We sell small household appliances and want a corded window cleaning robot for customers with large or high panes that they reach from one side only.
Please design it for our own plant, which moulds plastics and assembles by hand.

1. Volume: 30,000 a year.
2. It works on upright glass, framed or frameless. It must notice a frame on either side and stop at a bare edge by itself.
3. It cleans 0.5 square metres a minute.
4. Size without cord and rope: at most 250 mm wide, 270 mm high and 100 mm deep, plug included, so that it fits narrow panes and passes behind blinds. Mass: at most 2 kg, for one hand at arm's length.
5. It carries 50 ml of water or household glass cleaner and wets the glass ahead of itself in both directions of travel.
6. It runs on our 24 V, 5 A adapter and takes at most 90 W in normal work. The adapter's right-angle 5.5 x 2.5 mm barrel plug locks with an M8 nut.
7. In a power cut it stays on the pane for at least 20 minutes.
8. Our 4 mm polyester safety rope, rated at 300 kg, must be tied to it. The attachment holds 900 N in a fall.
9. The user lifts it off with one hand. The grip bears a pull of 80 N.
10. Everything that wipes the glass comes off without tools for washing.
11. Factory cost: about 45 euros without adapter.
12. Our moulds take three slides at most, and nobody on the line adjusts drives by hand.

The designer's answer:

**What holds it up, and what has to move it**

The robot comes out at 1.7 kg, so it weighs 17 N. It has to press itself on the glass hard enough to climb with that weight while it drags a wet cloth. A fan that draws 2.8 kPa under about 0.025 m² gives 2,800 x 0.025 = 70 N, four times the weight.

Two turning cloth discs would be the simplest drive, but they grip through the wet cloth. If that offers a friction of 0.2, 70 N gives 14 N, less than the weight. I therefore separate the jobs: two rubber tracks, 160 mm apart, drive and steer, and a cloth round them only wipes.

**Keeping the load on the treads**

A cloth plate fixed to the chassis would take load off the treads whenever the cloth is thick or swollen. So the plate floats. It hangs on four washer-head screws, and four light springs press it down with 2 N each on the glass. A silicone lip follows it round the chassis' tub and keeps the vacuum in. After cloth, feelers and rollers I estimate 54 N on the treads. At a friction of 0.6 that grips with 32 N, against about 28 N for a climb.

**Tracks that need no setting**

Each track needs 28 x 0.0225 / 2 = 0.32 N m, counted at the tread's outer radius. The 24 V worm gear motors are rated at 0.4 and reach 0.7 N m. The worm also holds the robot when the drive is off, so there is no brake.

A screwed tensioner would have to be set on the line. A glass-corded HTD 5M belt of 220 mm fits two 24-tooth wheels on fixed 50 mm centres: 2 x 50 + 24 x 5 = 220. The acetal idler runs on a 4 mm steel pin, and a like pin steadies the acetal drive wheel at its outer end. A sintered steel hexagon spreads the torque from the 6 mm D shaft into the drive wheel. Two ABS half shells close each track on a foam gasket, because its pocket opens into the vacuum.

**Frames and bare edges**

The floating plate is also the bumper. It is 224.6 mm wide and stands 1.8 mm proud of the shell on each side, more than its 1.5 mm travel. Two sprung sliders centre it with 11 N, against 8 N of cloth drag, and carry flags into light barriers.

At each corner an acetal feeler reaches 2 mm past the glass plane. Its 30 degree cone rides back over an edge. A window in its stem passes light only while the tip is on glass, so a dead barrier also stops the robot. When the cone has dropped fully, the pane's edge is still about 24 mm from the cloth strip that seals the chamber. At the free speed of 80 mm/s that leaves 0.3 s to stop.

**Brushing and spraying**

Two microfibre rollers, 22 mm across and 160 mm long, turn at 200 rpm in front of and behind the tracks. At 3 N on the glass each needs about 3 x 0.6 x 0.011 = 0.02 N m, and its motor is rated at 0.07. A 20 mm motor on the roller's own axis, 10.5 mm off the glass, would hang only 0.5 mm above the wet pane. Three moulded gears lift it 26 mm, above the roller. The roller plugs into a square socket at one end and snaps into acetal jaws at the other.

The handle is the first tank: about 37 x 98 mm inside and 12 mm deep up to the filler's neck, some 40 ml. A second tank under the top wall adds about 18 ml. Each has a pump and a return, so each loop clears its own air. One feeds the right spray and an atomiser, the other the left spray. Both tanks are copolyester, which bears glass cleaner. All water stays on the shell, away from the chassis.

**The fan in the middle**

A closed 68 mm impeller at 20,000 rpm has a tip speed of 71 m/s. It sits directly on a brushless motor with two ball bearings. At 0.025 N m the shaft takes 52 W. The motor stands on an aluminium plate that lies in the fan's air and takes its heat. Impeller and housing are glass-filled nylon. The main board lies round the motor, which keeps the stack low. It must be varnished against the damp air that leaves through the top wall; the model doesn't have this yet.

**Making 30,000 a year for 45 euros**

At this volume nearly every rigid plastic piece is injection moulded. I draw all the chassis' towers, sleeves and hoods along one direction, so its mould needs no slide. The shell needs all three: two for the spray seats and one for the openings in the top wall. Cost also decides the motors: brushed ones for tracks and rollers, brushless only for the fan. ABS serves for shell, chassis, cloth plate, spray heads and the housings of tracks and gears.

Cloth, felt and foam are die-cut, and the soft stoppers and the lip are pressed in silicone. The roller tubes are sawn from drawn aluminium, and the motor plate is stamped. Motors, pumps, belts, mesh discs, light barriers, battery and small seals are bought.

**Leads that can't be swapped**

Every inner lead ends in a plug on the main board, and only leads with the same pin-out share a type. A speaker therefore can't land on a pump's 24 V. The shell's leads and tubes run through moulded forks. The leads meet at one tie point and go on in a service loop, so the shell can lie beside the chassis while they are plugged in.

**Assembly and service**

Tracks, fan, gearboxes and spray heads are built first. The shell takes everything wet, the button and the socket. The chassis takes lip, feelers, gaskets and drives, then sensors, rollers, board and battery. Six screws from below close the two. The rope then goes down its chute and round a 4 mm steel pin, and is tied. The cloth plate follows on its four screws.

**Check against the brief**

- Volume: the processes suit it; the hours of moulding and hand assembly are still to be worked out.
- Upright glass, frames and edges: to be tested, above all the climb on wet glass and the 0.3 s stop.
- Cleaning rate: to be tested. At an estimated 64 mm/s under load, 0.064 x 0.237 x 60 = 0.9 m² a minute, before overlap and turns.
- Size: met, 225 x 240 mm, and 89 mm deep with the cloth hanging and the plug in.
- Mass: met, 1.7 kg.
- Liquid: met for the amount, about 55 ml in two tanks. Each side has a spray, which starts 31 mm off the glass and leans 12 degrees toward it. Whether it wets the glass ahead is to be tested; if not, the discs must lean more. How long the screwed ABS spray heads bear glass cleaner is to be tested; if they crack, they must be copolyester.
- Power: not shown yet. In normal work 3.65 A x 24 V = 88 W, but the currents are estimates and must be measured. Above 3.75 A the fan must run slower, which costs grip. With every drive at its limit it is 4.4 A, still within the adapter's 5 A. An M8 panel socket takes the given plug and its nut.
- Power cut: 0.65 Ah / 1.6 A = 24 minutes with a new pack; to be tested, also with an aged one. Twenty minutes need 1.6 / 3 = 0.53 Ah, so the pack must be replaced before it falls below 82%, or be larger.
- Rope: not met yet. The knotted rope keeps about 1,450 N. The pin bears on the 2.5 mm ABS deck with 900 / (20 x 2.5) = 18 MPa, and only 3.5 mm of deck lies outside it. That strip would shear at its two ends under 900 / (2 x 3.5 x 2.5) = 51 MPa, more than ABS bears. A steel plate must hold the pin and carry its pull past the roller's thin hood into the deck behind, for only about 12 mm of deck lies outside the hood. Its size and its way past the roller are to be worked out, and the attachment tested at 900 N.
- Grip: the four handle screws carry 20 N each, which is light; the whole path through panel and towers is to be tested.
- Washing: met, cloth and rollers come off by hand.
- Cost: not costed; parts, moulding and labour must be priced against the 45 euros. Fixed belt centres, brushed drives, the slide-free chassis and the handle that doubles as a tank serve it.
- Slides and setting: met for the slides, three at most, and for belts and gears, which have fixed centres; the impeller's balancing by machine is still to be arranged.

Three trade-offs remain. The climbing margin of 32 N against 28 N is small, and wet glass will eat into it. A smooth tread would ride on the water, so grooves 1.2 mm wide and 1 mm deep cross the treads every 5 mm and drain it to the sides. A climb on wet glass, with full tanks and with cord and rope hanging, must still show a friction above 28 / 54 = 0.52, since the 28 N leave these out. Pressing the bumper on an upper frame takes at least 28 - 8 + 11 = 31 N, or 0.57, and slightly more as its springs give way. If it falls short, cloth, rollers and bumper springs must press less, which costs cleaning. The rope passes through the shell, so it must be untied to open the robot. The welded impeller has a land for balancing, and that operation has to be arranged by machine, not by hand on the line.

The model that follows still has the pin's bare ABS seat. Please don't release it for moulds until the steel plate has held 900 N and the grooved treads have climbed wet glass.

design.py (build123d, millimetres) builds the pieces and their assembly, and ends with product, the parts list, where each made piece names the folder of its shop programs. Its other words: bodies: what moves as one, the first standing still; joins: how the copies of a body hold; joints: a tree, each at 0 in the pose drawn; loose: taken away before the rest moves; stops: copies that meet at the end of a range; couples: gears, screws, belts and cables; followers: pushed along until they touch; springs: their two ends; cables: drawn only; order: each copy with the way it comes from, and how far; show: about six seconds of the product at work; stands: false if it is held, hung or bolted down; mounted: what a wall, door or bench holds; window: a spring in windows of both bodies; bends: pressed aside as the other moves; in_place: wound, tied or threaded where it sits; yearly: how many are made in a year; spec: the ratings, loads, sizes and flows of such a product; drives: what moves each axis; tools: tool points with their payload. Part 1 of 4:

FILE: design.py
"""Square window cleaning robot: two tracks, two cleaning rollers, a suction fan, three spray heads and two tanks.

Pieces are drawn as the robot lies on its glass: x is the way of travel, z the height above the glass. HANG stands it upright.
"""
import math
from functools import cache

from build123d import *


# ---------------------------------------------------------------- general
WIDTH, HEIGHT, CORNER_R = 223, 238, 13  # the filler flap on top makes it 240
CENTRE_Z = 240  # the robot's middle above the floor
WALL, THIN, RIB = 2.2, 1.8, 1.4
DRAFT, FINE_DRAFT = 1, 0.6  # walls; ribs and bosses
GAP, LEAD, LAND = 0.2, 0.4, 2.8  # slip between mouldings, lead-in chamfers, length of a seat without draft
BOSS_D, PILOT, CLEAR, WELL_D = 6.2, 2.2, 3.3, 6.4  # for 2.9 screws
SMALL_BOSS_D, SMALL_PILOT, SMALL_CLEAR = 4.8, 1.7, 2.5  # for 2.2 screws
EAR_T, PILOT_DEPTH, SHORT_PILOT = 2.5, 8.5, 6  # screw ears and the holes under them
WASHER_HEAD_D, WASHER_HEAD_T = 9.5, 0.8  # of the screws that hold sliding pieces
RIDGE_H, RIDGE_W = 0.4, 0.7  # energy director of a tank's seam; each lid stands on it as it does before welding

# ---------------------------------------------------------------- heights above the glass
PAD_Z, PAD_TOP, PAD_RIM_Z, LIP_Z = 1.5, 4, 8, -0.7  # the pad plate as it hangs off the glass
DECK_Z, DECK_TOP = 11.5, 14
DOME_Z, PANEL_Z = 63.3, 64
TUB_Z, TUB_TOP = 4, 6  # floor of the tub, the roof of the vacuum chamber
CEILING_Z = PANEL_Z - WALL

# ---------------------------------------------------------------- shell
SHELL_W, SHELL_H, SHELL_R, SHELL_EDGE_R, SHELL_DRAFT, DOME_R = 221, HEIGHT, 12, 5.5, 1.3, 2200
RING_CORE, RING_R, RING_BAND, RING_EDGE_Z = 91, 39, 12, 61.7  # side of the square between the tips' centres, tip radius
RING_Z, RING_PEG_D, RING_PEG_PITCH = 59.5, 2, 70  # groove floor and pegs
SOUND_AT, SOUND_PITCH, SOUND_D = (79, 74.5), 3, 1.3
VENTS, VENT_PITCH, VENT_W, VENT_L, VENT_Z = 11, 6.4, 3, 13, 45
TOWER_Z = 42  # shell and chassis are screwed together at this height
EDGE_TOWERS = [(x, y) for x in (-55, 55) for y in (-108, 108)]
MID_TOWERS = [(-47, 0), (47, 0)]  # beside the handle
SPEAKER_D, SPEAKER_H, SPEAKER_Z, SPEAKER_RIM, SPEAKER_RIM_H = 20, 4, 57, 1.6, 0.5  # 20 x 4 loudspeaker and its gasket
SPEAKER_TRAY, SPEAKER_FLOOR, SPEAKER_CUP, SPEAKER_VENT = 2, 14.6, 10, 1.6  # its basket and magnet
LANE_X, LANE_Y, LANE_Z, TIE_AT = 97, 93, 53.5, (90, -2)  # the shell's leads run under its ceiling to one tie point
CHANNEL_Y, FEED_X, FEED_Z, RETURN_Z = 61.3, 62, 45.3, 41.8  # the handle's two tubes run beside the main board

# ---------------------------------------------------------------- power plug and safety rope
ROPE_Y, ROPE_D, POCKET_X, POCKET_W, POCKET_Z = -87, 4, 102, 12, 37
KNOT_X, KNOT_Z, ROPE_NOTCH = WIDTH / 2 + 2.8, 13.5, 15
ROPE_TAIL = [(121, -7, 9), (126, -25, 8), (123, -56, 8), (121, -81, 8), (126, -105, 8), (129, -CENTRE_Z - ROPE_Y, 8)]
ROPE_HOLE_D, ROPE_TOP_X, ROPE_HOLE_R = 5.2, 105, 1.5  # the rope's rounded hole in the pocket's floor
ANCHOR_X, ANCHOR_Z, ANCHOR_D, ANCHOR_L = 105, 13.2, 4, 20  # steel pin that the rope bends round, in a saddle under the deck
SOCKET_AT, SOCKET_Z = (91.5, ROPE_Y), 59.2
SOCKET_PANEL, SOCKET_THREAD, SOCKET_NOSE, SOCKET_TAIL = 2.6, 8, 6.3, -10  # M8 panel socket for a 5.5 x 2.5 barrel plug
SOCKET_ROOM_D, SOCKET_COLLAR_Z = 17, 52  # the collar's bore takes a 10 mm nut driver
PLUG_D, PLUG_END, LEAD_Z, RELIEF_L, LOCK_NUT_D, LEAD_D = 11.5, 27.5, 21.5, 20, 12, 4

# ---------------------------------------------------------------- handle tank and button
HANDLE_W, HANDLE_L, CAP_W, CAP_L, CAP_Z, HANDLE_TOP = 41, 102, 49, 108, 80, 84.5
FACE_T, FACE_RIM = 1, 2
RECESS_Y, RECESS_W, RECESS_L, RECESS_Z = 19.5, 24, 49, 82
FILL_Y, DIMPLE_D, STOPPER_Y, STOPPER_W, STOPPER_L, STOPPER_T = 26, 13.5, 16.5, 19.5, 39, 2
FILL_D, TETHER_Y, TETHER_D, SQUEEZE = 15, 4, 3, 0.5  # filler, the plug's tether peg, oversize of stoppers
HANDLE_SCREWS, HANDLE_PILOT = [(x, y) for x in (-10, 10) for y in (-27, 27)], 2.45  # wide pilots keep the wet bosses lightly stressed
OUTLET_AT, RETURN_AT, OUTLET_Z = (4, -42), (-4, -42), 55
BARB_D, BARB_BORE, BARB_L = 2.8, 1, 6  # for 2 x 3 silicone tube
WICK_T, BREATHER_D = 2, 0.5  # the stoppers' breathers let air in and are too fine for water
BUTTON_Y, BUTTON_D, BUTTON_TOP, BUTTON_DOME_R, BEZEL_D, BEZEL_TOP = 72, 17.5, 68, 40, 23, 64.5
BUTTON_FLANGE_Z, BUTTON_TRAVEL = 61, 1.2
SWITCH_H, SWITCH_PRELOAD = 5, 0.3  # the button rests this far into the switch's travel
BOARD_T, KEY_BOARD_Z = 1.6, 51.6
KEY_BOARD_X, KEY_BOARD_H, KEY_SCREWS = (-21, 27), 26, [(-16, -4), (16, 4)]  # about the button
KEY_PLUG_AT = (23, 5)

# ---------------------------------------------------------------- spray
HORN_D, HORN_Z, HORN_MOUTH = 20.3, 27, 19
SPRAYS = [(1, 0), (-1, 0), (1, -43)]  # side and height: right spray, left spray, atomiser
HORN_DEPTH, THROAT_D, THROAT_OFFSET, HORN_FLANGE_D, HORN_WALL, HORN_BACK = 7, 7, 4, 23, 1.3, -3.8
PIEZO_D, PIEZO_T, PIEZO_BORE, PIEZO_SQUEEZE = 20, 3, 13, 0.6  # the silicone ring of a 16 mm mesh disc
PIEZO_Z, SPRAY_TILT, CHAMBER_D = -8.8, 12, 15  # each disc leans toward the glass
SPRAY_CAP_Z, SPRAY_PORT_X, CAP_SCREW_R, CAP_EAR_Z, CAP_EAR_T = -13.5, 4.8, 14.6, -8.2, 2
LUG_X, LUG_Y, LUG_Z, LUG_W = 16.5, 17.8, -6.5, 6.4  # a head's lug, which clocks it and is screwed to the shell
FLAP_AT, FLAP_W, FLAP_L, FLAP_T, STUD_AT, STUD_HEAD_D = (-86, 27.5), 21, 25, 1.4, (-94, 45), 8  # on the top wall: x and height
NECK_AT, NECK_D, NECK_OUTSIDE, NECK_L = (-84, 33), 8, 11, 4.8  # filler of the inner tank, which passes through the wall
NECK_SEAL_D, NECK_SEAL_T = 19, 4
TANK_X, TANK_Y, TANK_Z, TANK_W, TANK_L = -82.5, 63.5, 37, 24, 50  # inner tank
TANK_FLANGE_X, TANK_FLANGE_Y, TANK_FLANGE_L, TANK_HOLES = 18, 6, 27, (4.5, 22.5)  # about the tank's open end
TANK_PORT_X, TANK_PORT_Y, TANK_WICK_T, TANK_SPIGOT = 3.5, 5, 3, 0.8  # outlet above, return below
PUMP_X, PUMP_Y, PUMP_Z = 61.5, 74, 49.5  # a pump for each tank hangs from the shell
PUMP_D, PUMP_L, PUMP_SCREW_Y, PUMP_FOOT, PUMP_AXIS, PUMP_PORT_X = 16, 42, 27, 2.5, 10, 4.8

# ---------------------------------------------------------------- base
NOTCH_L, NOTCH_DEPTH, LIP_L = 120, 3, 16
PIP_Y, PIP_L = 105, 3  # pips under the deck's edge, which end the pad plate's travel
TUB_W, TUB_L, TUB_R = 112, 194, 5
SEAL_FOOT, SEAL_ROOT_Z, SEAL_REACH, SEAL_PRESS = 1.5, 9.2, 7.8, 0.4  # lip round the tub, which follows the pad plate
# The pad plate floats, so the cloth takes only its springs' 8 N and the vacuum on its rim, whatever its thickness. Of 71 N on the
# chassis at 2.8 kPa the treads keep about 54 N: they grip with 32 N at a friction of 0.6, and a climb needs 28 N.
PAD_TRAVEL, PAD_LIFT = 2.7, 2  # all its travel, and where it stands on the glass
HANGERS, HANGER_Z, CUP_T = [(x, y) for x in (-82, 82) for y in (-109.5, 109.5)], 7.1, 1.5  # screws that it hangs on
PAD_SPRINGS = [(x, y) for x in (-67, 67) for y in (-109, 109)]
PAD_SPRING_D, PAD_SPRING_WIRE, PAD_SPRING_FREE = 6, 0.4, 23.5
# It is the bumper too: a window's frame pushes it along x, and it takes two sprung sliders along, each with a flag for a light barrier.
BUMP_TRAVEL, SLIDER_Y, SLIDER_L, SLIDER_W, SLIDER_T, SLIDER_SCREWS = 1.5, 109.5, 66, 10.4, 2, (-26, 22)
PAD_W = SHELL_W + 2 * (BUMP_TRAVEL + 0.3)  # its sides stand proud of shell and deck over its whole travel, so a tall frame pushes it too
BUMP_POST_X, BUMP_POST_D, BUMP_POST_TOP, FLAG_L, FLAG_TOP, BEAM_X = -14.5, 4, 17, 4, 33, 33.4
BUMP_SPRING_X, BUMP_SPRING_Z, BUMP_SPRING_L, BUMP_SEAT_L = 3, 17.1, 14, 4
BUMP_SPRING_D, BUMP_SPRING_WIRE, BUMP_SPRING_FREE = 5, 0.5, 22.5  # 11 N for both, against 8 N of the cloth's drag
TAPE_T, CLOTH_T, CLOTH_GUIDE_Y = 0.5, 3, 100.7  # four ribs beside the feelers find the cloth
GRILLE_RINGS, GRILLE_PITCH, GRILLE_D = 4, 5.7, 3.2  # fan intake
TAP_AT = (50, 15)  # nipple for the pressure sensor's tube
FEELER_X, FEELER_Y, FEELER_D, FEELER_OUT, FEELER_TRAVEL = 100.5, 108.5, 8, 2, 2.6
FEELER_TIP_D, FEELER_RAMP, FEELER_RIM_Z = 12, 30, 2.1  # the tip's cone rises 1.1 past the glass, and rides back over a pane's edge
STEM_T, STEM_W, STEM_TOP = 2, 3.6, 31.2
STEM_PIN_D, STEM_PIN_L, STEM_PIN_WALL = 1.5, 8, 0.18  # ISO 8751 light-duty coiled pin, which spares the acetal; as fitted
EYELET_Z, EYELET_W, EYELET_H = 28.4, 1.6, 2.2  # the stem's window, which lets the light pass only while the tip is on glass
SPRING_Z, SPRING_TOP, SPRING_D, SPRING_WIRE, SPRING_FREE = 8.6, 20, 5.6, 0.35, 17
SENSOR_Z, SENSOR_EAR, SENSOR_T, SENSOR_PEG, SENSOR_PEG_D, SENSOR_SLOT = 35, 9, 1.6, 5.2, 1.5, 3.6  # its beam lies 4.6 under its seat
BATTERY_AT, BATTERY_Z, BATTERY_SIZE, BATTERY_ROOM = (-67.6, -2), 25.6, (23, 64, 31), 1  # with room to swell
BATTERY_PAD_SIZE = (18, 34, 7)  # squeezed against the shell's flat ceiling
BOARD_Z, BOARD_W, BOARD_H, BOARD_HOLE_D, BOARD_SLOT = 41.5, 104, 114, 34, 24  # main board
BOARD_SCREWS = [(x, y) for x in (-48, 48) for y in (-45, 45)]

# ---------------------------------------------------------------- tracks: z runs outward along the axles from the motor's face
TRACK_Y, TRACK_R, WHEELBASE, BELT_W = 80, 22.5, 50, 15  # a corded HTD 5M-220 belt is taut on these fixed centres
WHEEL_TEETH, BELT_PITCH, WHEEL_R, WHEEL_FLANGE_R, WHEEL_FLANGE_T = 24, 5, 18.53, 20.2, 1.6  # HTD 5M pulleys
BELT_BACK_R, TOOTH_H, TOOTH_R, TOOTH_ROOT, GROOVE_PLAY = 20.27, 2.06, 1.5, 3.6, 0.12  # HTD 5M teeth
TREAD_GROOVE_W, TREAD_GROOVE_DEPTH = 1.2, 1  # across the tread, one over each tooth; they drain the water to the sides
WHEEL_Z, WHEEL_W, WHEEL_RIM_R, HUB_D, HUB_TOP, AXLE_D = 5, 17.4, 14.8, 9.6, 20, 4
DRIVE_HEX, DRIVE_HEX_L = 9.5, 8  # steel hub between the motor's narrow flat and the acetal wheel
CASE_R, CASE_SPLIT, CASE_TOP, CASE_FOOT_Z = 26.2, 14.5, 27, 8  # half shells
CASE_LUGS = [(-45.3, 20.3), (45.3, 20.3)]
TRACK_EAR_X, TRACK_EAR_Y, EAR_Z = 59, 5, 22
TRACK_WINDOW_L, TRACK_WINDOW_W, TRACK_GASKET_T = 86, 20.4, 3
WORM_BOX, WORM_END, WORM_CAN_D, WORM_CAN_L = (46, 32, 25), 14.5, 24.4, 31  # 46 x 32 worm gear motor
WORM_SHAFT, WORM_FLAT, WORM_OUT = 6, 5.5, 14  # its D shaft
WORM_HOLES = [(x, y) for x in (-25, 8) for y in (-9, 9)]  # its M3 holes

# ---------------------------------------------------------------- rollers: z runs outward along the roller from the motor's face
ROLLER_X, ROLLER_Z, ROLLER_D, ROLLER_L = 85, 10.5, 22, 160
TUBE_D, TUBE_WALL, END_T, STUB_D, STUB_IN, DRIVE_SQUARE = 16, 1, 1.5, 4, 4.5, 3.7
HOOD_R, HOOD_END, IDLE_NECK = 12.2, 102, 5  # the neck leaves room to slide a roller off its drive
BLOCK_Z, BLOCK_W, BLOCK_T, BLOCK_SCREW_Y = 17.5, 10, 2.2, 93  # bearing block at the idle end
JAW_T, JAW_W, JAW_MOUTH = 1.4, 3.8, 3.5  # its jaws let the roller snap out by hand for washing
GEARBOX_Y, GEARBOX_W, GEARBOX_R, GEARBOX_DEPTH, GEARBOX_WALL, GEARBOX_EAR_X = 83, 25, 7.3, 11, 1.3, 16.5
MODULE, PINION_TEETH, IDLER_TEETH, BACKLASH, GEAR_Z, GEAR_W = 0.5, 20, 32, 0.14, 5.3, 5
GEAR_STEP = MODULE * (PINION_TEETH + IDLER_TEETH) / 2
GEAR_HUB_D, GEAR_PIN_D, GEAR_TAIL_D, LIP_SEAL_D, LIP_SEAL_T = 7, 2, 3, 11, 2
GEARBOX_SCREWS = [(-9.6, 6.4), (9.6, 35.4)]
SPUR_D, SPUR_L, SPUR_SHAFT, SPUR_FLAT, SPUR_HOLES = 20, 44, 4, 3.5, 15  # 20 mm gear motor

# ---------------------------------------------------------------- fan
IMPELLER_D, EYE_D, VANES, VANE_T, VANE_SWEEP = 68, 26, 9, 1.2, 55  # 71 m/s at the tips: 2.8 kPa up to a leak of 5 l/s
FAN_BASE_Z, SHROUD_Z, VANE_Z, DISC_Z, FAN_MOTOR_Z, FAN_ROOF_T = 8.8, 11.8, 13, 19, 26.4, 2
VOLUTE_R, ISLAND_R, VOLUTE_TOP = (35.5, 37.7), (31.5, 21), 36.7  # from the tongue on, the collector widens outward and inward to 290 mm2
OUTLET_Y, MOUTH_X, COLLECTOR_Y = -22, 52, -8.5
FAN_EARS = [(38, 26), (-38, 26), (-38, -26), (44, -13.5)]
MOTOR_PLATE_D, MOTOR_PLATE_T, MOTOR_PLATE_SCREW_R = 54, 1.5, 18.5  # aluminium seat that gives the motor's heat to the fan's air
FAN_SEAL_D, FAN_SEAL_BORE, FAN_SEAL_T = 66, 54, 4
FAN_MOTOR_D, FAN_MOTOR_L, FAN_HOLES, FAN_JOURNAL = 28, 26, 16, 5
FAN_SHAFT, FAN_FLAT, FAN_SHOULDER_Z, FAN_HUB_Z, FAN_TIP_Z = 3, 2.6, 22, 17, 12.5  # the shaft's flatted M3 end

# keyed sockets on the main board: place and turn
SOCKETS = {"supply": (43, -36, 90), "spray 1": (48, -11, 90), "spray 2": (48, -18.5, 90), "spray 3": (48, -26, 90),
           "pump 1": (48, 30, 90), "pump 2": (48, 37.5, 90), "speaker": (29.5, 35, 0), "button": (28, 18, 90),
           "battery": (-20, -47.5, 0), "fan": (-25, 12.5, 90), "track 1": (43, 52.5, 0), "track 2": (-43, -52.5, 0),
           "roller 1": (38, 35, 0), "roller 2": (-48, -36, 90), "bump 1": (21, 52.5, 0), "bump 2": (-31, -51, 90),
           "edge 1": (30.5, 52.5, 0), "edge 2": (-46, 52.5, 0), "edge 3": (-48, -27, 90), "edge 4": (46, -52.5, 0)}
# each pin-out has a plug of its own, so that no lead fits a socket that would harm it: series and ways
LEAD_PLUGS = {"supply": ("VH", 2), "battery": ("VH", 3), "fan": ("XH", 4), "roller": ("EH", 2), "pump": ("ZH", 2), "speaker": ("PicoBlade", 2),
              "spray": ("PH", 2), "edge": ("PH", 3), "bump": ("PH", 3), "track": ("PH", 6), "button": ("PH", 7)}  # the button's last way is empty
PIN_PITCH = {"VH": 3.96, "XH": 2.5, "EH": 2.5, "PH": 2, "ZH": 1.5, "PicoBlade": 1.25}  # JST's series, and Molex's PicoBlade
PRESSURE_PORT = (51, 15, 46.5)  # tip of the pressure sensor's side port

CORNERS = [(1, 1), (-1, 1), (-1, -1), (1, -1)]
CUT, KEEP, ASIDE = Mode.SUBTRACT, Mode.INTERSECT, Mode.PRIVATE


# ================================================================ features that many pieces use
def slope(angle):
    return math.tan(math.radians(angle))


def turned(*profile):
    """A solid of revolution about z from (radius, z) corners."""
    return Solid.revolve(Face(Wire.make_polygon([(r, 0, z) for r, z in profile])), 360, Axis.Z)


def disc(d, z0, z1):
    return Solid.make_cylinder(d / 2, abs(z1 - z0), Plane.XY.offset(min(z0, z1)))


def post(d, root, tip, angle=FINE_DRAFT):
    """A drafted boss or core, d across at its tip."""
    return turned((0, root), (d / 2 + abs(tip - root) * slope(angle), root), (d / 2, tip), (0, tip))


def peg(d, root, tip, lead=LEAD):
    """A spigot with a lead-in at its tip."""
    return turned((0, root), (d / 2, root), (d / 2, tip - math.copysign(lead, tip - root)), (d / 2 - lead, tip), (0, tip))


def bore(d, mouth, floor, lead=LEAD):
    """A cored hole: a lead-in at its mouth, then draft, and a straight land at its floor."""
    inward, taper = math.copysign(1, floor - mouth), max(abs(floor - mouth) - lead - LAND, 0)
    r = d / 2 + taper * slope(FINE_DRAFT)
    land = [(d / 2, floor - inward * LAND)] if taper else []
    return turned((0, mouth), (r + lead, mouth), (r, mouth + inward * lead), *land, (d / 2, floor), (0, floor))


def drafted(sketch, root, tip, angle=DRAFT):
    """The sketch extruded from root to tip, its sides leaning in toward the tip."""
    prisms = [Solid.extrude(face.moved(Pos(0, 0, root)), (0, 0, tip - root)) for face in sketch.faces()]
    if not angle:
        return prisms
    neutral = Plane((0, 0, root), z_dir=(0, 0, tip - root))
    return [p.draft([f for f in p.faces() if abs(f.normal_at().Z) < 0.5], neutral, angle) for p in prisms]


def slab(w, l, root, tip, r=0, angle=FINE_DRAFT, turn=0):
    """A drafted block, rib or pocket, w x l at its root, with corners of radius r."""
    with BuildSketch(mode=ASIDE) as plan:
        RectangleRounded(w, l, r, rotation=turn) if r else Rectangle(w, l, rotation=turn)
    return drafted(plan.sketch, root, tip, angle)[0]


def oval(w, l, root, tip, angle=DRAFT):
    """A drafted body with half-round ends, l long along y."""
    with BuildSketch(mode=ASIDE) as plan:
        SlotOverall(l, w, rotation=90)
    return drafted(plan.sketch, root, tip, angle)[0]


def d_shaft(d, flat, z0, z1):
    """A shaft or its bore with one flat, which faces +x."""
    return disc(d, z0, z1) - Solid.make_box(d, 2 * d, abs(z1 - z0), Plane((flat - d / 2, -d, min(z0, z1))))


def ears(x, seat, root, tip, z):
    """A drafted bar along x that lies on y = seat; its two screws stand at +-x and z."""
    return Pos(0, seat + EAR_T / 2) * slab(2 * x + 7.4, EAR_T + 2 * abs(z - root) * slope(FINE_DRAFT), root, tip)


def ear_holes(x, seat, z):
    return [Plane((side * x, seat - 1, z), z_dir=(0, 1, 0)) * disc(CLEAR, 0, EAR_T + 2) for side in (-1, 1)]


def rounded_outline(corners):
    """A flat outline from (x, y, radius) corners."""
    with BuildSketch(mode=ASIDE) as outline:
        Polygon(*[c[:2] for c in corners], align=None)
        for x, y, r in corners:
            fillet(outline.vertices().sort_by_distance((x, y, 0))[0], r)
    return outline.sketch


def barb(root, tip):
    """A nipple for silicone tube."""
    return post(BARB_D, root, tip, 2)


def slot(w, travel, z0, z1):
    """A slot along x, w wide, with this far between the centres of its ends."""
    with BuildSketch(mode=ASIDE) as plan:
        SlotCenterToCenter(travel, w)
    return drafted(plan.sketch, z0, z1, 0)[0]


def weld_ridge(outline, root, tip):
    """An energy director; outline(out) is the seam's middle line, moved outward."""
    lean = math.degrees(math.atan((RIDGE_W - GAP) / 2 / RIDGE_H))
    return outline(RIDGE_W / 2, root, tip, lean) - outline(-RIDGE_W / 2, root, tip, -lean)


def coil_spring(d, wire, length):
    with BuildPart() as spring:
        with BuildSketch():
            Circle(d / 2)
            Circle(d / 2 - wire, mode=CUT)
        extrude(amount=length)
    return spring.part


# ================================================================ shell, ring and button
def diamond(r, root, tip, angle=DRAFT):
    return slab(RING_CORE + 2 * r, RING_CORE + 2 * r, root, tip, r, angle, turn=45)


def ring_pegs():
    reach = RING_CORE / 2 + RING_R - RING_BAND / 2
    return [Rot(0, 0, 45 + 90 * k) * Pos(reach, side * RING_PEG_PITCH / 2) for k in range(4) for side in (-1, 1)]


def side_wall(half, height):
    """How far the shell's leaning side stands from the middle at this height."""
    return half - (height - DECK_TOP) * slope(SHELL_DRAFT)


@cache
def shell_body(inset):
    """The shell as one solid, inset from its outer face: dome, ring groove, raised panel and rope pocket."""
    with BuildPart() as body:
        add(slab(SHELL_W - 2 * inset, SHELL_H - 2 * inset, DECK_TOP, PANEL_Z + 2, SHELL_R - inset, SHELL_DRAFT))
        with Locations((0, 0, DOME_Z - DOME_R)):
            Sphere(DOME_R - inset, rotation=(90, 0, 0), mode=KEEP)
        fillet(body.faces().filter_by(GeomType.SPHERE)[0].edges(), SHELL_EDGE_R - inset)
        add(diamond(RING_R + GAP + inset, RING_Z - inset, PANEL_Z + 2, -DRAFT), mode=CUT)
        add(diamond(RING_R - RING_BAND - GAP - inset, RING_Z - inset, PANEL_Z - inset))
        with BuildSketch(mode=ASIDE) as pocket:
            with Locations((POCKET_X + 2 * POCKET_W, ROPE_Y)):
                SlotOverall(4 * POCKET_W + 2 * inset, POCKET_W + 2 * inset)
        add(drafted(pocket.sketch, POCKET_Z - inset, PANEL_Z, -DRAFT), mode=CUT)
    return body.part


def side_cores():
    """What the three slides leave open: horn seats right and left; vents, filler and tether hole on top."""
    horns = [Plane((side * (SHELL_W / 2 - 4), y, HORN_Z), z_dir=(side, 0, 0)) * disc(HORN_D + GAP, 0, 8) for side, y in SPRAYS]
    top = Plane((0, SHELL_H / 2 + 4, 0), x_dir=(1, 0, 0), z_dir=(0, -1, 0))
    vents = [top * Pos((k - VENTS // 2) * VENT_PITCH, VENT_Z) * oval(VENT_W, VENT_L, 0, 8, 0) for k in range(VENTS)]
    return horns, [*vents, top * Pos(*NECK_AT) * disc(NECK_OUTSIDE + 0.3, 0, 8), top * Pos(*STUD_AT) * disc(TETHER_D, 0, 8)]


def tank_flange_face(z, side):
    """Height of the inner tank's drafted flange, this far from the open end: its top (side 1) or its underside (side -1)."""
    return TANK_Z + TANK_FLANGE_Y + side * (EAR_T / 2 + (TANK_FLANGE_L - z) * slope(FINE_DRAFT))


HEAD_X = side_wall(SHELL_W / 2, HORN_Z)
HEAD_SCREWS = [(side * (HEAD_X + LUG_Z), y + side * LUG_X) for side, y in SPRAYS]
PUMP_SCREWS = [(s * PUMP_X, PUMP_Y + t * PUMP_SCREW_Y) for s in (1, -1) for t in (-1, 1)]
TANK_SCREWS = [(TANK_X - TANK_FLANGE_X, TANK_Y + z) for z in TANK_HOLES]
# forks that hold leads and tubes: place, turn, width of the gap, its floor and the fork's tip
FORKS = [*[(at, turn, 6.4, LANE_Z + 3, LANE_Z - 3) for at, turn in (((-30, LANE_Y), 0), ((75, LANE_Y), 0), ((LANE_X, 45), 90), ((LANE_X, -40), 90), (TIE_AT, 0))],
         ((32, -CHANNEL_Y), 0, 3, FEED_Z + 1.6, RETURN_Z - 2), ((FEED_X, -47), 90, 3, FEED_Z + 1.6, FEED_Z - 3)]


def make_shell():
    key_screws = [(x, BUTTON_Y + y) for x, y in KEY_SCREWS]
    # bosses for what hangs from the shell: place, diameter, pilot and seat
    hung = [*[(at, SMALL_BOSS_D, SMALL_PILOT, HORN_Z + LUG_Y) for at in HEAD_SCREWS], *[(at, BOSS_D, PILOT, PUMP_Z) for at in PUMP_SCREWS],
            *[(at, BOSS_D, PILOT, tank_flange_face(z, 1)) for at, z in zip(TANK_SCREWS, TANK_HOLES)]]
    with BuildPart() as room:
        add(shell_body(WALL))
        with Locations(*EDGE_TOWERS, *MID_TOWERS):
            add(post(BOSS_D, PANEL_Z, TOWER_Z), mode=CUT)
        with Locations(*[(x, y + math.copysign(6, y)) for x, y in EDGE_TOWERS]):
            add(slab(RIB + GAP, 8, PANEL_Z, TOWER_Z + 2), mode=CUT)  # ties each boss to the wall
        add(slab(2 * MID_TOWERS[1][0], RIB, PANEL_Z - 1, CEILING_Z - 6), mode=CUT)  # ribs under the handle
        with GridLocations(HANDLE_W - 6, 0, 2, 1):
            add(slab(RIB, HANDLE_L - 6, PANEL_Z - 1, CEILING_Z - 5), mode=CUT)
        for at, d, _, seat in hung:
            with Locations(at):
                add(post(d, PANEL_Z, seat), mode=CUT)
        for at, turn, gap, floor, tip in FORKS:
            with Locations(Pos(*at) * Rot(0, 0, turn)):
                add(slab(THIN, gap + 2 * THIN + 0.6, PANEL_Z, tip) - slab(2 * THIN, gap + GAP, tip, floor), mode=CUT)
        with Locations(*key_screws):
            add(post(SMALL_BOSS_D, PANEL_Z, KEY_BOARD_Z + BOARD_T), mode=CUT)
        with Locations(SOUND_AT):
            add(post(SPEAKER_D + 2.6, PANEL_Z, SPEAKER_Z - 2.5), mode=CUT)
        with BuildPart(mode=CUT):  # the socket's seat, with a collar and a rib that take a tug on the lead
            with Locations(SOCKET_AT):
                add(post(SOCKET_ROOM_D + 2 * THIN, PANEL_Z, SOCKET_COLLAR_Z))
                add(slab(RIB + GAP, SHELL_H + 2 * ROPE_Y, PANEL_Z, SOCKET_COLLAR_Z))
                add(post(SOCKET_ROOM_D, SOCKET_COLLAR_Z, SOCKET_Z - SOCKET_PANEL), mode=CUT)
    with BuildPart() as shell:
        add(shell_body(0))
        add(room.part, mode=CUT)
        for places, floor in ((EDGE_TOWERS, RING_Z - 2), (MID_TOWERS, CEILING_Z)):
            with Locations(*places):
                add(bore(PILOT - 0.2, TOWER_Z, floor), mode=CUT)
        with Locations(*key_screws):
            add(bore(SMALL_PILOT, KEY_BOARD_Z + BOARD_T, CEILING_Z, 0.3), mode=CUT)
        for at, _, pilot, seat in hung:
            with Locations(at):
                add(bore(pilot, seat, RING_Z - 2, 0.3), mode=CUT)
        with Locations(*ring_pegs()):
            add(bore(RING_PEG_D + GAP, RING_Z, RING_Z - 4), mode=CUT)
        with Locations(*HANDLE_SCREWS):
            add(disc(CLEAR, CEILING_Z, PANEL_Z), mode=CUT)
        with Locations(OUTLET_AT, RETURN_AT):
            add(bore(BARB_D + 1.8, PANEL_Z, CEILING_Z), mode=CUT)
        with Locations((0, BUTTON_Y)):
            add(bore(BEZEL_D + GAP, CEILING_Z, PANEL_Z), mode=CUT)
        with Locations(SOUND_AT):
            add(bore(SPEAKER_D + GAP, SPEAKER_Z - 2.5, SPEAKER_Z, 0.3), mode=CUT)
            add(disc(SPEAKER_D - 3, SPEAKER_Z, SPEAKER_Z + 1.2), mode=CUT)
            with Locations(*[(i * SOUND_PITCH, j * SOUND_PITCH) for i in (-1, 0, 1) for j in range(-2, 3) if abs(j) < 2 or i == 0]):
                add(disc(SOUND_D, SPEAKER_Z, PANEL_Z), mode=CUT)
        with Locations(SOCKET_AT):
            add(disc(13, SOCKET_Z, PANEL_Z), mode=CUT)
            add(d_shaft(SOCKET_THREAD + GAP, SOCKET_THREAD - 0.5, SOCKET_Z - SOCKET_PANEL, SOCKET_Z), mode=CUT)
        with Locations((ROPE_TOP_X, ROPE_Y)):
            add(disc(ROPE_HOLE_D, POCKET_Z - WALL, POCKET_Z), mode=CUT)
        with Locations((ROPE_TOP_X, ROPE_Y, POCKET_Z - ROPE_HOLE_R)):
            add(disc(ROPE_HOLE_D + 2 * ROPE_HOLE_R, 0, ROPE_HOLE_R) - Solid.make_torus(ROPE_HOLE_D / 2 + ROPE_HOLE_R, ROPE_HOLE_R), mode=CUT)
        for cores in side_cores():
            add(cores, mode=CUT)
    return shell.part


def make_ring():
    inner_r, skin = RING_R - RING_BAND, 1.4

    def outline(r, z):
        with BuildSketch(Plane.XY.offset(z), mode=ASIDE) as plan:
            RectangleRounded(RING_CORE + 2 * r, RING_CORE + 2 * r, r, rotation=45)
        return plan.sketch

    crown = [(RING_R, RING_Z), (RING_R - 0.05, RING_EDGE_Z), (RING_R - 1, RING_EDGE_Z + 0.5), (inner_r + 3, PANEL_Z - 0.2), (inner_r + 1, PANEL_Z)]
    with BuildPart() as ring:
        loft([outline(r, z) for r, z in crown], ruled=True)
        add(diamond(inner_r, RING_Z, PANEL_Z, -DRAFT), mode=CUT)
        with BuildPart(mode=CUT):  # cored out from behind
            loft([outline(RING_R - 2, RING_Z), outline(RING_R - 2.1, RING_Z + 0.8), outline(inner_r + 3, PANEL_Z - 2)], ruled=True)
            add(diamond(inner_r + skin + 0.3, RING_Z, PANEL_Z, -DRAFT), mode=CUT)
        with Locations(*ring_pegs()):
            add(post(RING_PEG_D, RING_EDGE_Z + 0.6, RING_Z))
            add(peg(RING_PEG_D, RING_Z, RING_Z - WALL - 0.5))
    return ring.part


def make_bezel():
    foot, r, bore_r = KEY_BOARD_Z + BOARD_T, BEZEL_D / 2, BUTTON_D / 2 + GAP
    with BuildPart() as bezel:
        with BuildSketch(Plane.XZ):
            Polygon((r - 1, foot), (r + 0.1, foot), (r + 0.2, CEILING_Z - 1.2), (r + 1.5, CEILING_Z - 1.2), (r + 1.5, CEILING_Z), (r, CEILING_Z),
                    (r, BEZEL_TOP - LEAD), (r - LEAD, BEZEL_TOP), (bore_r + 0.8, BEZEL_TOP), (bore_r, BEZEL_TOP - 0.8),
                    (bore_r, BUTTON_FLANGE_Z + 0.3), (bore_r + 0.3, BUTTON_FLANGE_Z), (r - 1.15, BUTTON_FLANGE_Z), align=None)
        revolve(axis=Axis.Z)
    return bezel.part


def make_button():
    board_top, under = KEY_BOARD_Z + BOARD_T, BUTTON_FLANGE_Z - 1.2
    with BuildPart() as button:
        add(post(BUTTON_D - 0.15, BUTTON_FLANGE_Z, BUTTON_TOP + 1))
        with Locations((0, 0, BUTTON_TOP - BUTTON_DOME_R)):
            Sphere(BUTTON_DOME_R, rotation=(90, 0, 0), mode=KEEP)
        fillet(button.faces().filter_by(GeomType.SPHERE)[0].edges(), 1.2)
        add(disc(BUTTON_D + 2.6, under, BUTTON_FLANGE_Z))
        add(post(BUTTON_D - 3, under, BUTTON_TOP - 2.2), mode=CUT)
        add(post(2.6, BUTTON_TOP - 1, board_top + SWITCH_H - SWITCH_PRELOAD))  # presses the switch
        with GridLocations(0, BUTTON_D, 1, 2):
            add(post(1.8, under, board_top + BUTTON_TRAVEL))  # land on the board at the end of the stroke
    return button.part


def make_button_board():
    left, right = KEY_BOARD_X
    with BuildPart() as board:
        with BuildSketch():
            with Locations(((left + right) / 2, 0)):
                RectangleRounded(right - left, KEY_BOARD_H, 2)
            with Locations(*KEY_SCREWS):
                Circle(2.7 / 2, mode=CUT)
        extrude(amount=BOARD_T)
    return board.part


# ================================================================ handle tank
def make_handle_body():
    floor, flange = PANEL_Z + 2, CAP_Z - 2
    with BuildPart() as body:
        add(oval(HANDLE_W, HANDLE_L, PANEL_Z, flange, -DRAFT))
        add(oval(CAP_W, CAP_L, flange, CAP_Z, 0))
        fillet(body.edges().filter_by_position(Axis.Z, flange, flange).filter_by(lambda e: abs(e.center().X) < HANDLE_W / 2 + 1 and abs(e.center().Y) < HANDLE_L / 2 + 1), 2)
        add(oval(HANDLE_W - 4, HANDLE_L - 4, floor, CAP_Z, -DRAFT), mode=CUT)
        with Locations(*HANDLE_SCREWS):
            add(post(BOSS_D, floor, PANEL_Z + PILOT_DEPTH + 1.5))
            add(bore(HANDLE_PILOT, PANEL_Z, PANEL_Z + PILOT_DEPTH), mode=CUT)
        with Locations(OUTLET_AT, RETURN_AT):
            add(barb(PANEL_Z, OUTLET_Z))
            add(post(BARB_BORE, floor, OUTLET_Z), mode=CUT)
    return body.part


def make_handle_lid():
    seat, roof = HANDLE_TOP - FACE_T, HANDLE_TOP - FACE_T - THIN
    with BuildPart() as lid:
        add(oval(CAP_W, CAP_L, CAP_Z + RIDGE_H, HANDLE_TOP))
        fillet(lid.edges().group_by(Axis.Z)[-1], 1.2)
        add(weld_ridge(lambda out, *rest: oval(CAP_W - 2.5 + 2 * out, CAP_L - 2.5 + 2 * out, *rest), CAP_Z + RIDGE_H, CAP_Z))
        add(oval(CAP_W - 2 * FACE_RIM, CAP_L - 2 * FACE_RIM, seat, HANDLE_TOP, 0), mode=CUT)
        add(oval(CAP_W - 5, CAP_L - 5, CAP_Z, roof, 0), mode=CUT)
        add(oval(HANDLE_W - 4, HANDLE_L - 4, roof, CAP_Z - 1.2, 0))  # tongue that finds the body
        add(oval(HANDLE_W - 6.4, HANDLE_L - 6.4, roof, CAP_Z - 1.2, 0), mode=CUT)
        with Locations((0, RECESS_Y)):
            add(oval(RECESS_W + 2 * THIN, RECESS_L + 2 * THIN, roof, RECESS_Z - THIN, 0))
            add(oval(RECESS_W, RECESS_L, RECESS_Z, HANDLE_TOP, 0), mode=CUT)
        with Locations((0, FILL_Y)):
            add(disc(FILL_D + 3, RECESS_Z - 4, RECESS_Z))
            add(bore(FILL_D, RECESS_Z, RECESS_Z - 4), mode=CUT)
        with Locations((0, TETHER_Y)):
            add(bore(TETHER_D, RECESS_Z, RECESS_Z - THIN, 0.3), mode=CUT)
    return lid.part


FACE_W, FACE_L = CAP_W - 2 * FACE_RIM - GAP, CAP_L - 2 * FACE_RIM - GAP


def make_handle_face():
    with BuildPart() as face:
        with BuildSketch():
            SlotOverall(FACE_L, FACE_W, rotation=90)
            with Locations((0, RECESS_Y)):
                SlotOverall(RECESS_L + GAP, RECESS_W + GAP, rotation=90, mode=CUT)
        extrude(amount=FACE_T)
    return face.part


def tether(root, through):
    """A soft peg that seals its hole, with a head that is pulled through."""
    r, end = (TETHER_D + SQUEEZE) / 2, root - through
    return turned((0, root), (r, root), (r, end), (r + 0.4, end), (r - 0.7, end - 2), (0, end - 2))


def make_tank_plug():
    top = RECESS_Z + STOPPER_T
    with BuildPart() as plug:
        with BuildSketch(Plane.XY.offset(RECESS_Z)):
            with Locations((0, STOPPER_Y)):
                SlotOverall(STOPPER_L, STOPPER_W, rotation=90)
            with Locations((0, FILL_Y + 7)):
                Circle(6.5)  # finger tab
        extrude(amount=STOPPER_T)
        with Locations((0, FILL_Y)):
            add(peg(FILL_D + SQUEEZE, RECESS_Z, RECESS_Z - 4, 0.8))
            add(bore(DIMPLE_D - 1.6, top, top - 1.2, 0.8), mode=CUT)
            add(disc(FILL_D - 4, RECESS_Z - 4, RECESS_Z - 1), mode=CUT)
            add(disc(BREATHER_D, RECESS_Z - 1, top), mode=CUT)
        with Locations((0, TETHER_Y)):
            add(tether(RECESS_Z, THIN))
    return plug.part


WICK_W, WICK_L = HANDLE_W - 5, HANDLE_L - 5
WICK_HOLES = [(at, BOSS_D) for at in HANDLE_SCREWS] + [(RETURN_AT, 3)]


def make_wick():
    """Covers the tank's floor and outlet, so that the pump draws in any attitude."""
    with BuildPart() as wick:
        with BuildSketch():
            SlotOverall(WICK_L, WICK_W, rotation=90)
            for at, d in WICK_HOLES:
                with Locations(at):
                    Circle(d / 2, mode=CUT)
        extrude(amount=WICK_T)
    return wick.part


# ================================================================ spray heads (z points out of the shell) and inner tank
PIEZO_SEAT = Pos(0, THROAT_OFFSET, PIEZO_Z) * Rot(SPRAY_TILT, 0, 0)
CAP_SCREWS = [(side * CAP_SCREW_R * math.sqrt(0.5), THROAT_OFFSET - side * CAP_SCREW_R * math.sqrt(0.5)) for side in (1, -1)]
KEY_AT = (-(HORN_FLANGE_D + PIEZO_D) / 4, THROAT_OFFSET)  # the horn's key, and the cap's notch for it and for the leads


def piezo_stop(d, side):
    """A cylinder from the horn's flange to the disc's squeezed ring: to its front (side 1) or its back (side -1)."""
    face = Plane(PIEZO_SEAT).offset(side * (PIEZO_T - PIEZO_SQUEEZE) / 2)
    return (Pos(0, THROAT_OFFSET) * post(d, HORN_BACK, SPRAY_CAP_Z)).split(face, Keep.TOP)


def funnel(out):
    """The horn's hollow, grown outward."""
    with BuildPart(mode=ASIDE) as hollow:
        with BuildSketch(Plane.XY.offset(0.3)):
            Circle(HORN_MOUTH / 2 + 0.25 + out)
        with BuildSketch(Plane((0, THROAT_OFFSET, -HORN_DEPTH))):
            Circle(THROAT_D / 2 + out)
        loft()
    return hollow.part


def make_spray_horn():
    wall = Plane((0, 0, 0), z_dir=(0, slope(SHELL_DRAFT), 1))
    with BuildPart() as horn:
        with BuildSketch(mode=ASIDE) as flange:
            with Locations((0, THROAT_OFFSET / 2)):
                SlotCenterToCenter(THROAT_OFFSET, HORN_FLANGE_D, rotation=90)
            SlotCenterPoint((0, THROAT_OFFSET), CAP_SCREWS[0], SMALL_BOSS_D + 1)
            Polygon((5, 2), (LUG_X + LUG_W / 2, LUG_Y - 4), (LUG_X + LUG_W / 2, LUG_Y), (5, LUG_Y), align=None)
        add(drafted(flange.sketch, HORN_BACK, HORN_BACK + WALL))
        split(bisect_by=wall.offset(-WALL), keep=Keep.BOTTOM)
        add(disc(HORN_D, HORN_BACK, 1).split(wall, Keep.BOTTOM))
        add(piezo_stop(PIEZO_D - 0.7, 1))
        with BuildPart(mode=CUT):  # cored out behind the funnel
            with Locations((0, THROAT_OFFSET)):
                add(post(CHAMBER_D, SPRAY_CAP_Z, HORN_BACK - 1.5))
            add(funnel(1.7), mode=CUT)
        add(funnel(0), mode=CUT)
        with Locations(*CAP_SCREWS):
            add(post(SMALL_BOSS_D, HORN_BACK, CAP_EAR_Z))
            add(bore(SMALL_PILOT, CAP_EAR_Z, CAP_EAR_Z + 5, 0.3), mode=CUT)
        with Locations(KEY_AT):
            add(slab(2.2, 1.3, HORN_BACK, HORN_BACK - 2, 0, 0))
        with Locations((LUG_X, LUG_Y - CAP_EAR_T / 2)):
            add(slab(LUG_W, CAP_EAR_T, HORN_BACK, LUG_Z - 2.2))
            add(slab(SMALL_CLEAR, CAP_EAR_T, LUG_Z + SMALL_CLEAR / 2, LUG_Z - 2.2, 0, -FINE_DRAFT), mode=CUT)
    return horn.part


def lead_notch():
    return Pos(*KEY_AT) * slab(3, 1.6, HORN_BACK, PIEZO_Z - 0.5)


def make_spray_cap():
    """Squeezes the disc's ring against the horn; water passes behind the disc from one nipple to the other, and takes any air along."""
    with BuildPart() as cap:
        with Locations((0, THROAT_OFFSET)):
            add([post(HORN_FLANGE_D, CAP_EAR_Z, end) for end in (HORN_BACK - GAP, SPRAY_CAP_Z)])
        with BuildSketch(Plane.XY.offset(CAP_EAR_Z)):
            SlotCenterPoint((0, THROAT_OFFSET), CAP_SCREWS[0], SMALL_BOSS_D + 1)
            with Locations(*CAP_SCREWS):
                Circle(SMALL_CLEAR / 2, mode=CUT)
        extrude(amount=-CAP_EAR_T)
        with Locations((0, THROAT_OFFSET)):
            add(post(CHAMBER_D, HORN_BACK, SPRAY_CAP_Z + HORN_WALL), mode=CUT)
        add(piezo_stop(PIEZO_D + 0.3, -1), mode=CUT)
        with Locations((-SPRAY_PORT_X, THROAT_OFFSET), (SPRAY_PORT_X, THROAT_OFFSET)):
            add(barb(SPRAY_CAP_Z, SPRAY_CAP_Z - BARB_L))
            add(disc(BARB_BORE, SPRAY_CAP_Z - BARB_L, HORN_BACK), mode=CUT)
        add(lead_notch(), mode=CUT)
    return cap.part


TANK_NECK = (TANK_X - NECK_AT[0], NECK_AT[1] - TANK_Z)
TANK_WICK_L = TANK_L - THIN - TANK_SPIGOT
TANK_WICK = [(side * (TANK_W / 2 - THIN - taper), z, 1) for side, taper, z in ((1, 0, 0), (1, 0.5, TANK_WICK_L), (-1, 0.5, TANK_WICK_L), (-1, 0, 0))], []
TANK_WICK_HOLES = [((0, k * TANK_WICK_L / 3), 5) for k in (1, 2)]  # let water and air from one side to the other


def tank_holes():
    return [Plane((TANK_FLANGE_X, TANK_FLANGE_Y, z), z_dir=(0, 1, 0)) * disc(CLEAR, -EAR_T, EAR_T) for z in TANK_HOLES]


def wick_ribs(root, tip):
    return [Pos(0, TANK_PORT_Y + side * (TANK_WICK_T + RIB) / 2) * slab(TANK_W / 2, RIB, root, tip, 0, 3) for side in (-1, 1)]


def make_inner_tank():
    """z runs from the open end toward the filler; y is the height above the tank's middle."""
    with BuildPart() as tank:
        add(slab(TANK_W, TANK_W, 0, TANK_L, 4))
        with Locations((TANK_FLANGE_X - 2, TANK_FLANGE_Y)):
            add(slab(12, EAR_T + 2 * TANK_FLANGE_L * slope(FINE_DRAFT), 0, TANK_FLANGE_L))
        with Locations(TANK_NECK):
            add(post(NECK_OUTSIDE, TANK_L, TANK_L + NECK_L))
        add(slab(TANK_W - 2 * THIN, TANK_W - 2 * THIN, 0, TANK_L - THIN, 4 - THIN), mode=CUT)
        with Locations(TANK_NECK):
            add(bore(NECK_D, TANK_L + NECK_L, TANK_L - THIN, 0.5), mode=CUT)
        add(wick_ribs(TANK_L - THIN, TANK_L - THIN - 4))
        add(tank_holes(), mode=CUT)
    return tank.part

def make_inner_tank_lid():
    inside, middle = TANK_W - 2 * THIN - GAP, TANK_W - THIN
    with BuildPart() as lid:
        add(slab(TANK_W, TANK_W, -RIDGE_H, -RIDGE_H - THIN, 4, 0))
        add(weld_ridge(lambda out, root, tip, lean: slab(middle + 2 * out, middle + 2 * out, root, tip, 3.1 + out, lean), -RIDGE_H, 0))
        add(slab(inside, inside, -RIDGE_H, TANK_SPIGOT, 4 - THIN, 3))  # spigot that finds the tank
        add(wick_ribs(TANK_SPIGOT, TANK_SPIGOT + 4))
        with Locations((TANK_PORT_X, TANK_PORT_Y), (TANK_PORT_X, -TANK_PORT_Y)):
            add(barb(-RIDGE_H - THIN, -RIDGE_H - THIN - BARB_L))
            add(disc(BARB_BORE, -RIDGE_H - THIN - BARB_L, TANK_SPIGOT), mode=CUT)
    return lid.part


def make_inner_wick():
    """Stands across the tank and against its outlet, so that the pump draws in any attitude."""
    return cut_sheet(TANK_WICK, TANK_WICK_T, TANK_WICK_HOLES)


def foam_ring(d, inside, thickness):
    with BuildPart() as seal:
        with BuildSketch():
            Circle(d / 2)
            Circle(inside / 2, mode=CUT)
        extrude(amount=thickness)
    return seal.part


def make_neck_seal():
    return foam_ring(NECK_SEAL_D, NECK_OUTSIDE, NECK_SEAL_T)


def make_filler_flap():
    """Lies on the top wall: x as on the robot, y down from the filler toward the glass, z out of the wall."""
    pad, stud = [(x - NECK_AT[0], NECK_AT[1] - height) for x, height in (FLAP_AT, STUD_AT)]
    with BuildPart() as flap:
        with BuildSketch():
            with Locations(pad):
                RectangleRounded(FLAP_W, FLAP_L, 4)
            with Locations(stud):
                Circle(STUD_HEAD_D / 2)
            with Locations((stud[0] + 1.5, stud[1] + 5)):
                Rectangle(3.5, 8)
        extrude(amount=FLAP_T)
        add(oval(7, 17, FLAP_T, FLAP_T + 0.7, 20))  # finger grip
        add(peg(NECK_D + SQUEEZE, 0, -NECK_L - 1, 0.8))
        add(disc(NECK_D - 3.5, -NECK_L - 1, 0), mode=CUT)
        add(disc(BREATHER_D, 0, 2 * FLAP_T), mode=CUT)
        with Locations(stud):
            add(tether(0, WALL))
    return flap.part


# ================================================================ chassis, pad plate, cloth and feelers
HALF_TURN = [Rot(0, 0, 0), Rot(0, 0, 180)]
FEELERS = [(s * FEELER_X, t * FEELER_Y) for s, t in CORNERS]
SLIDERS = [turn * Pos(0, SLIDER_Y) for turn in HALF_TURN]
# light barriers, each with its ear toward its own -y: four over the feelers, two over the sliders' flags
SENSORS = [*[Pos(x, y) * HALF_TURN[y < 0] for x, y in FEELERS], *[slider * Pos(BEAM_X, 0) * Rot(0, 0, 90) for slider in SLIDERS]]
SENSOR_SCREWS, SENSOR_PEGS = [[sensor * Pos(0, -reach) for sensor in SENSORS] for reach in (SENSOR_EAR, SENSOR_PEG)]
SLIDER_BOSSES = [slider * Pos(x, 0) for slider in SLIDERS for x in SLIDER_SCREWS]
BUMP_POSTS = [slider * Pos(BUMP_POST_X, 0) for slider in SLIDERS]
TRACK_SCREWS = [(s * TRACK_EAR_X, t * TRACK_Y + dy) for s, t in CORNERS for dy in (-TRACK_EAR_Y, TRACK_EAR_Y)]
GEARBOX_EARS = [(s * ROLLER_X + dx, s * (GEARBOX_Y + GEARBOX_DEPTH / 2)) for s in (1, -1) for dx in (-GEARBOX_EAR_X, GEARBOX_EAR_X)]
BLOCK_SCREWS = [(s * ROLLER_X, -s * BLOCK_SCREW_Y) for s in (1, -1)]
OPENING_W, OPENING_L, OPENING_R = TUB_W + 2 + 2 * BUMP_TRAVEL, TUB_L + 2, TUB_R + 1
ROLLER_WINDOW_W, ROLLER_WINDOW_L = ROLLER_D + 2 * BUMP_TRAVEL, ROLLER_L + 2 * IDLE_NECK + 2
SLIDER_Z, SLIDER_SEAT = DECK_TOP + 0.1, DECK_TOP + SLIDER_T + 0.3
SLIDER_ROOF, SLIDER_SLIT_L = BUMP_SPRING_Z + BUMP_SPRING_D / 2 + GAP, BUMP_SPRING_L + 2 * (BUMP_SEAT_L + BUMP_TRAVEL) + 0.8
DOME_TOP, SLEEVE_Z = SPRING_TOP + THIN, FEELER_RIM_Z + FEELER_TRAVEL
ROPE_DECK_X = ANCHOR_X - (ANCHOR_D + ROPE_D) / 2


def hood(inset):
    """The right roller's arch above the deck's underside, inset from its outer face."""
    r, start, end = HOOD_R + THIN - inset, -HOOD_END - THIN + inset, GEARBOX_Y - 0.3 - inset
    with BuildPart() as arch:
        with Locations((ROLLER_X, 0, ROLLER_Z)):
            Cylinder(r, 3 * HOOD_END, rotation=(90, 0, -90))
        with Locations((ROLLER_X, (start + end) / 2)):
            add(slab(4 * r, end - start, DECK_Z, ROLLER_Z + 2 * r), mode=KEEP)
    return arch.part


def anchor_groove():
    """Open below; a fall pulls the pin up and outward, into the saddle and the deck."""
    with BuildPart() as groove:
        with BuildSketch(Plane.XZ.offset(-ROPE_Y)):
            with Locations((ANCHOR_X, ANCHOR_Z - ANCHOR_D / 2)):
                SlotCenterToCenter(ANCHOR_D, ANCHOR_D - 0.06, rotation=90)
        extrude(amount=ANCHOR_L / 2 + GAP, both=True)
    return groove.part
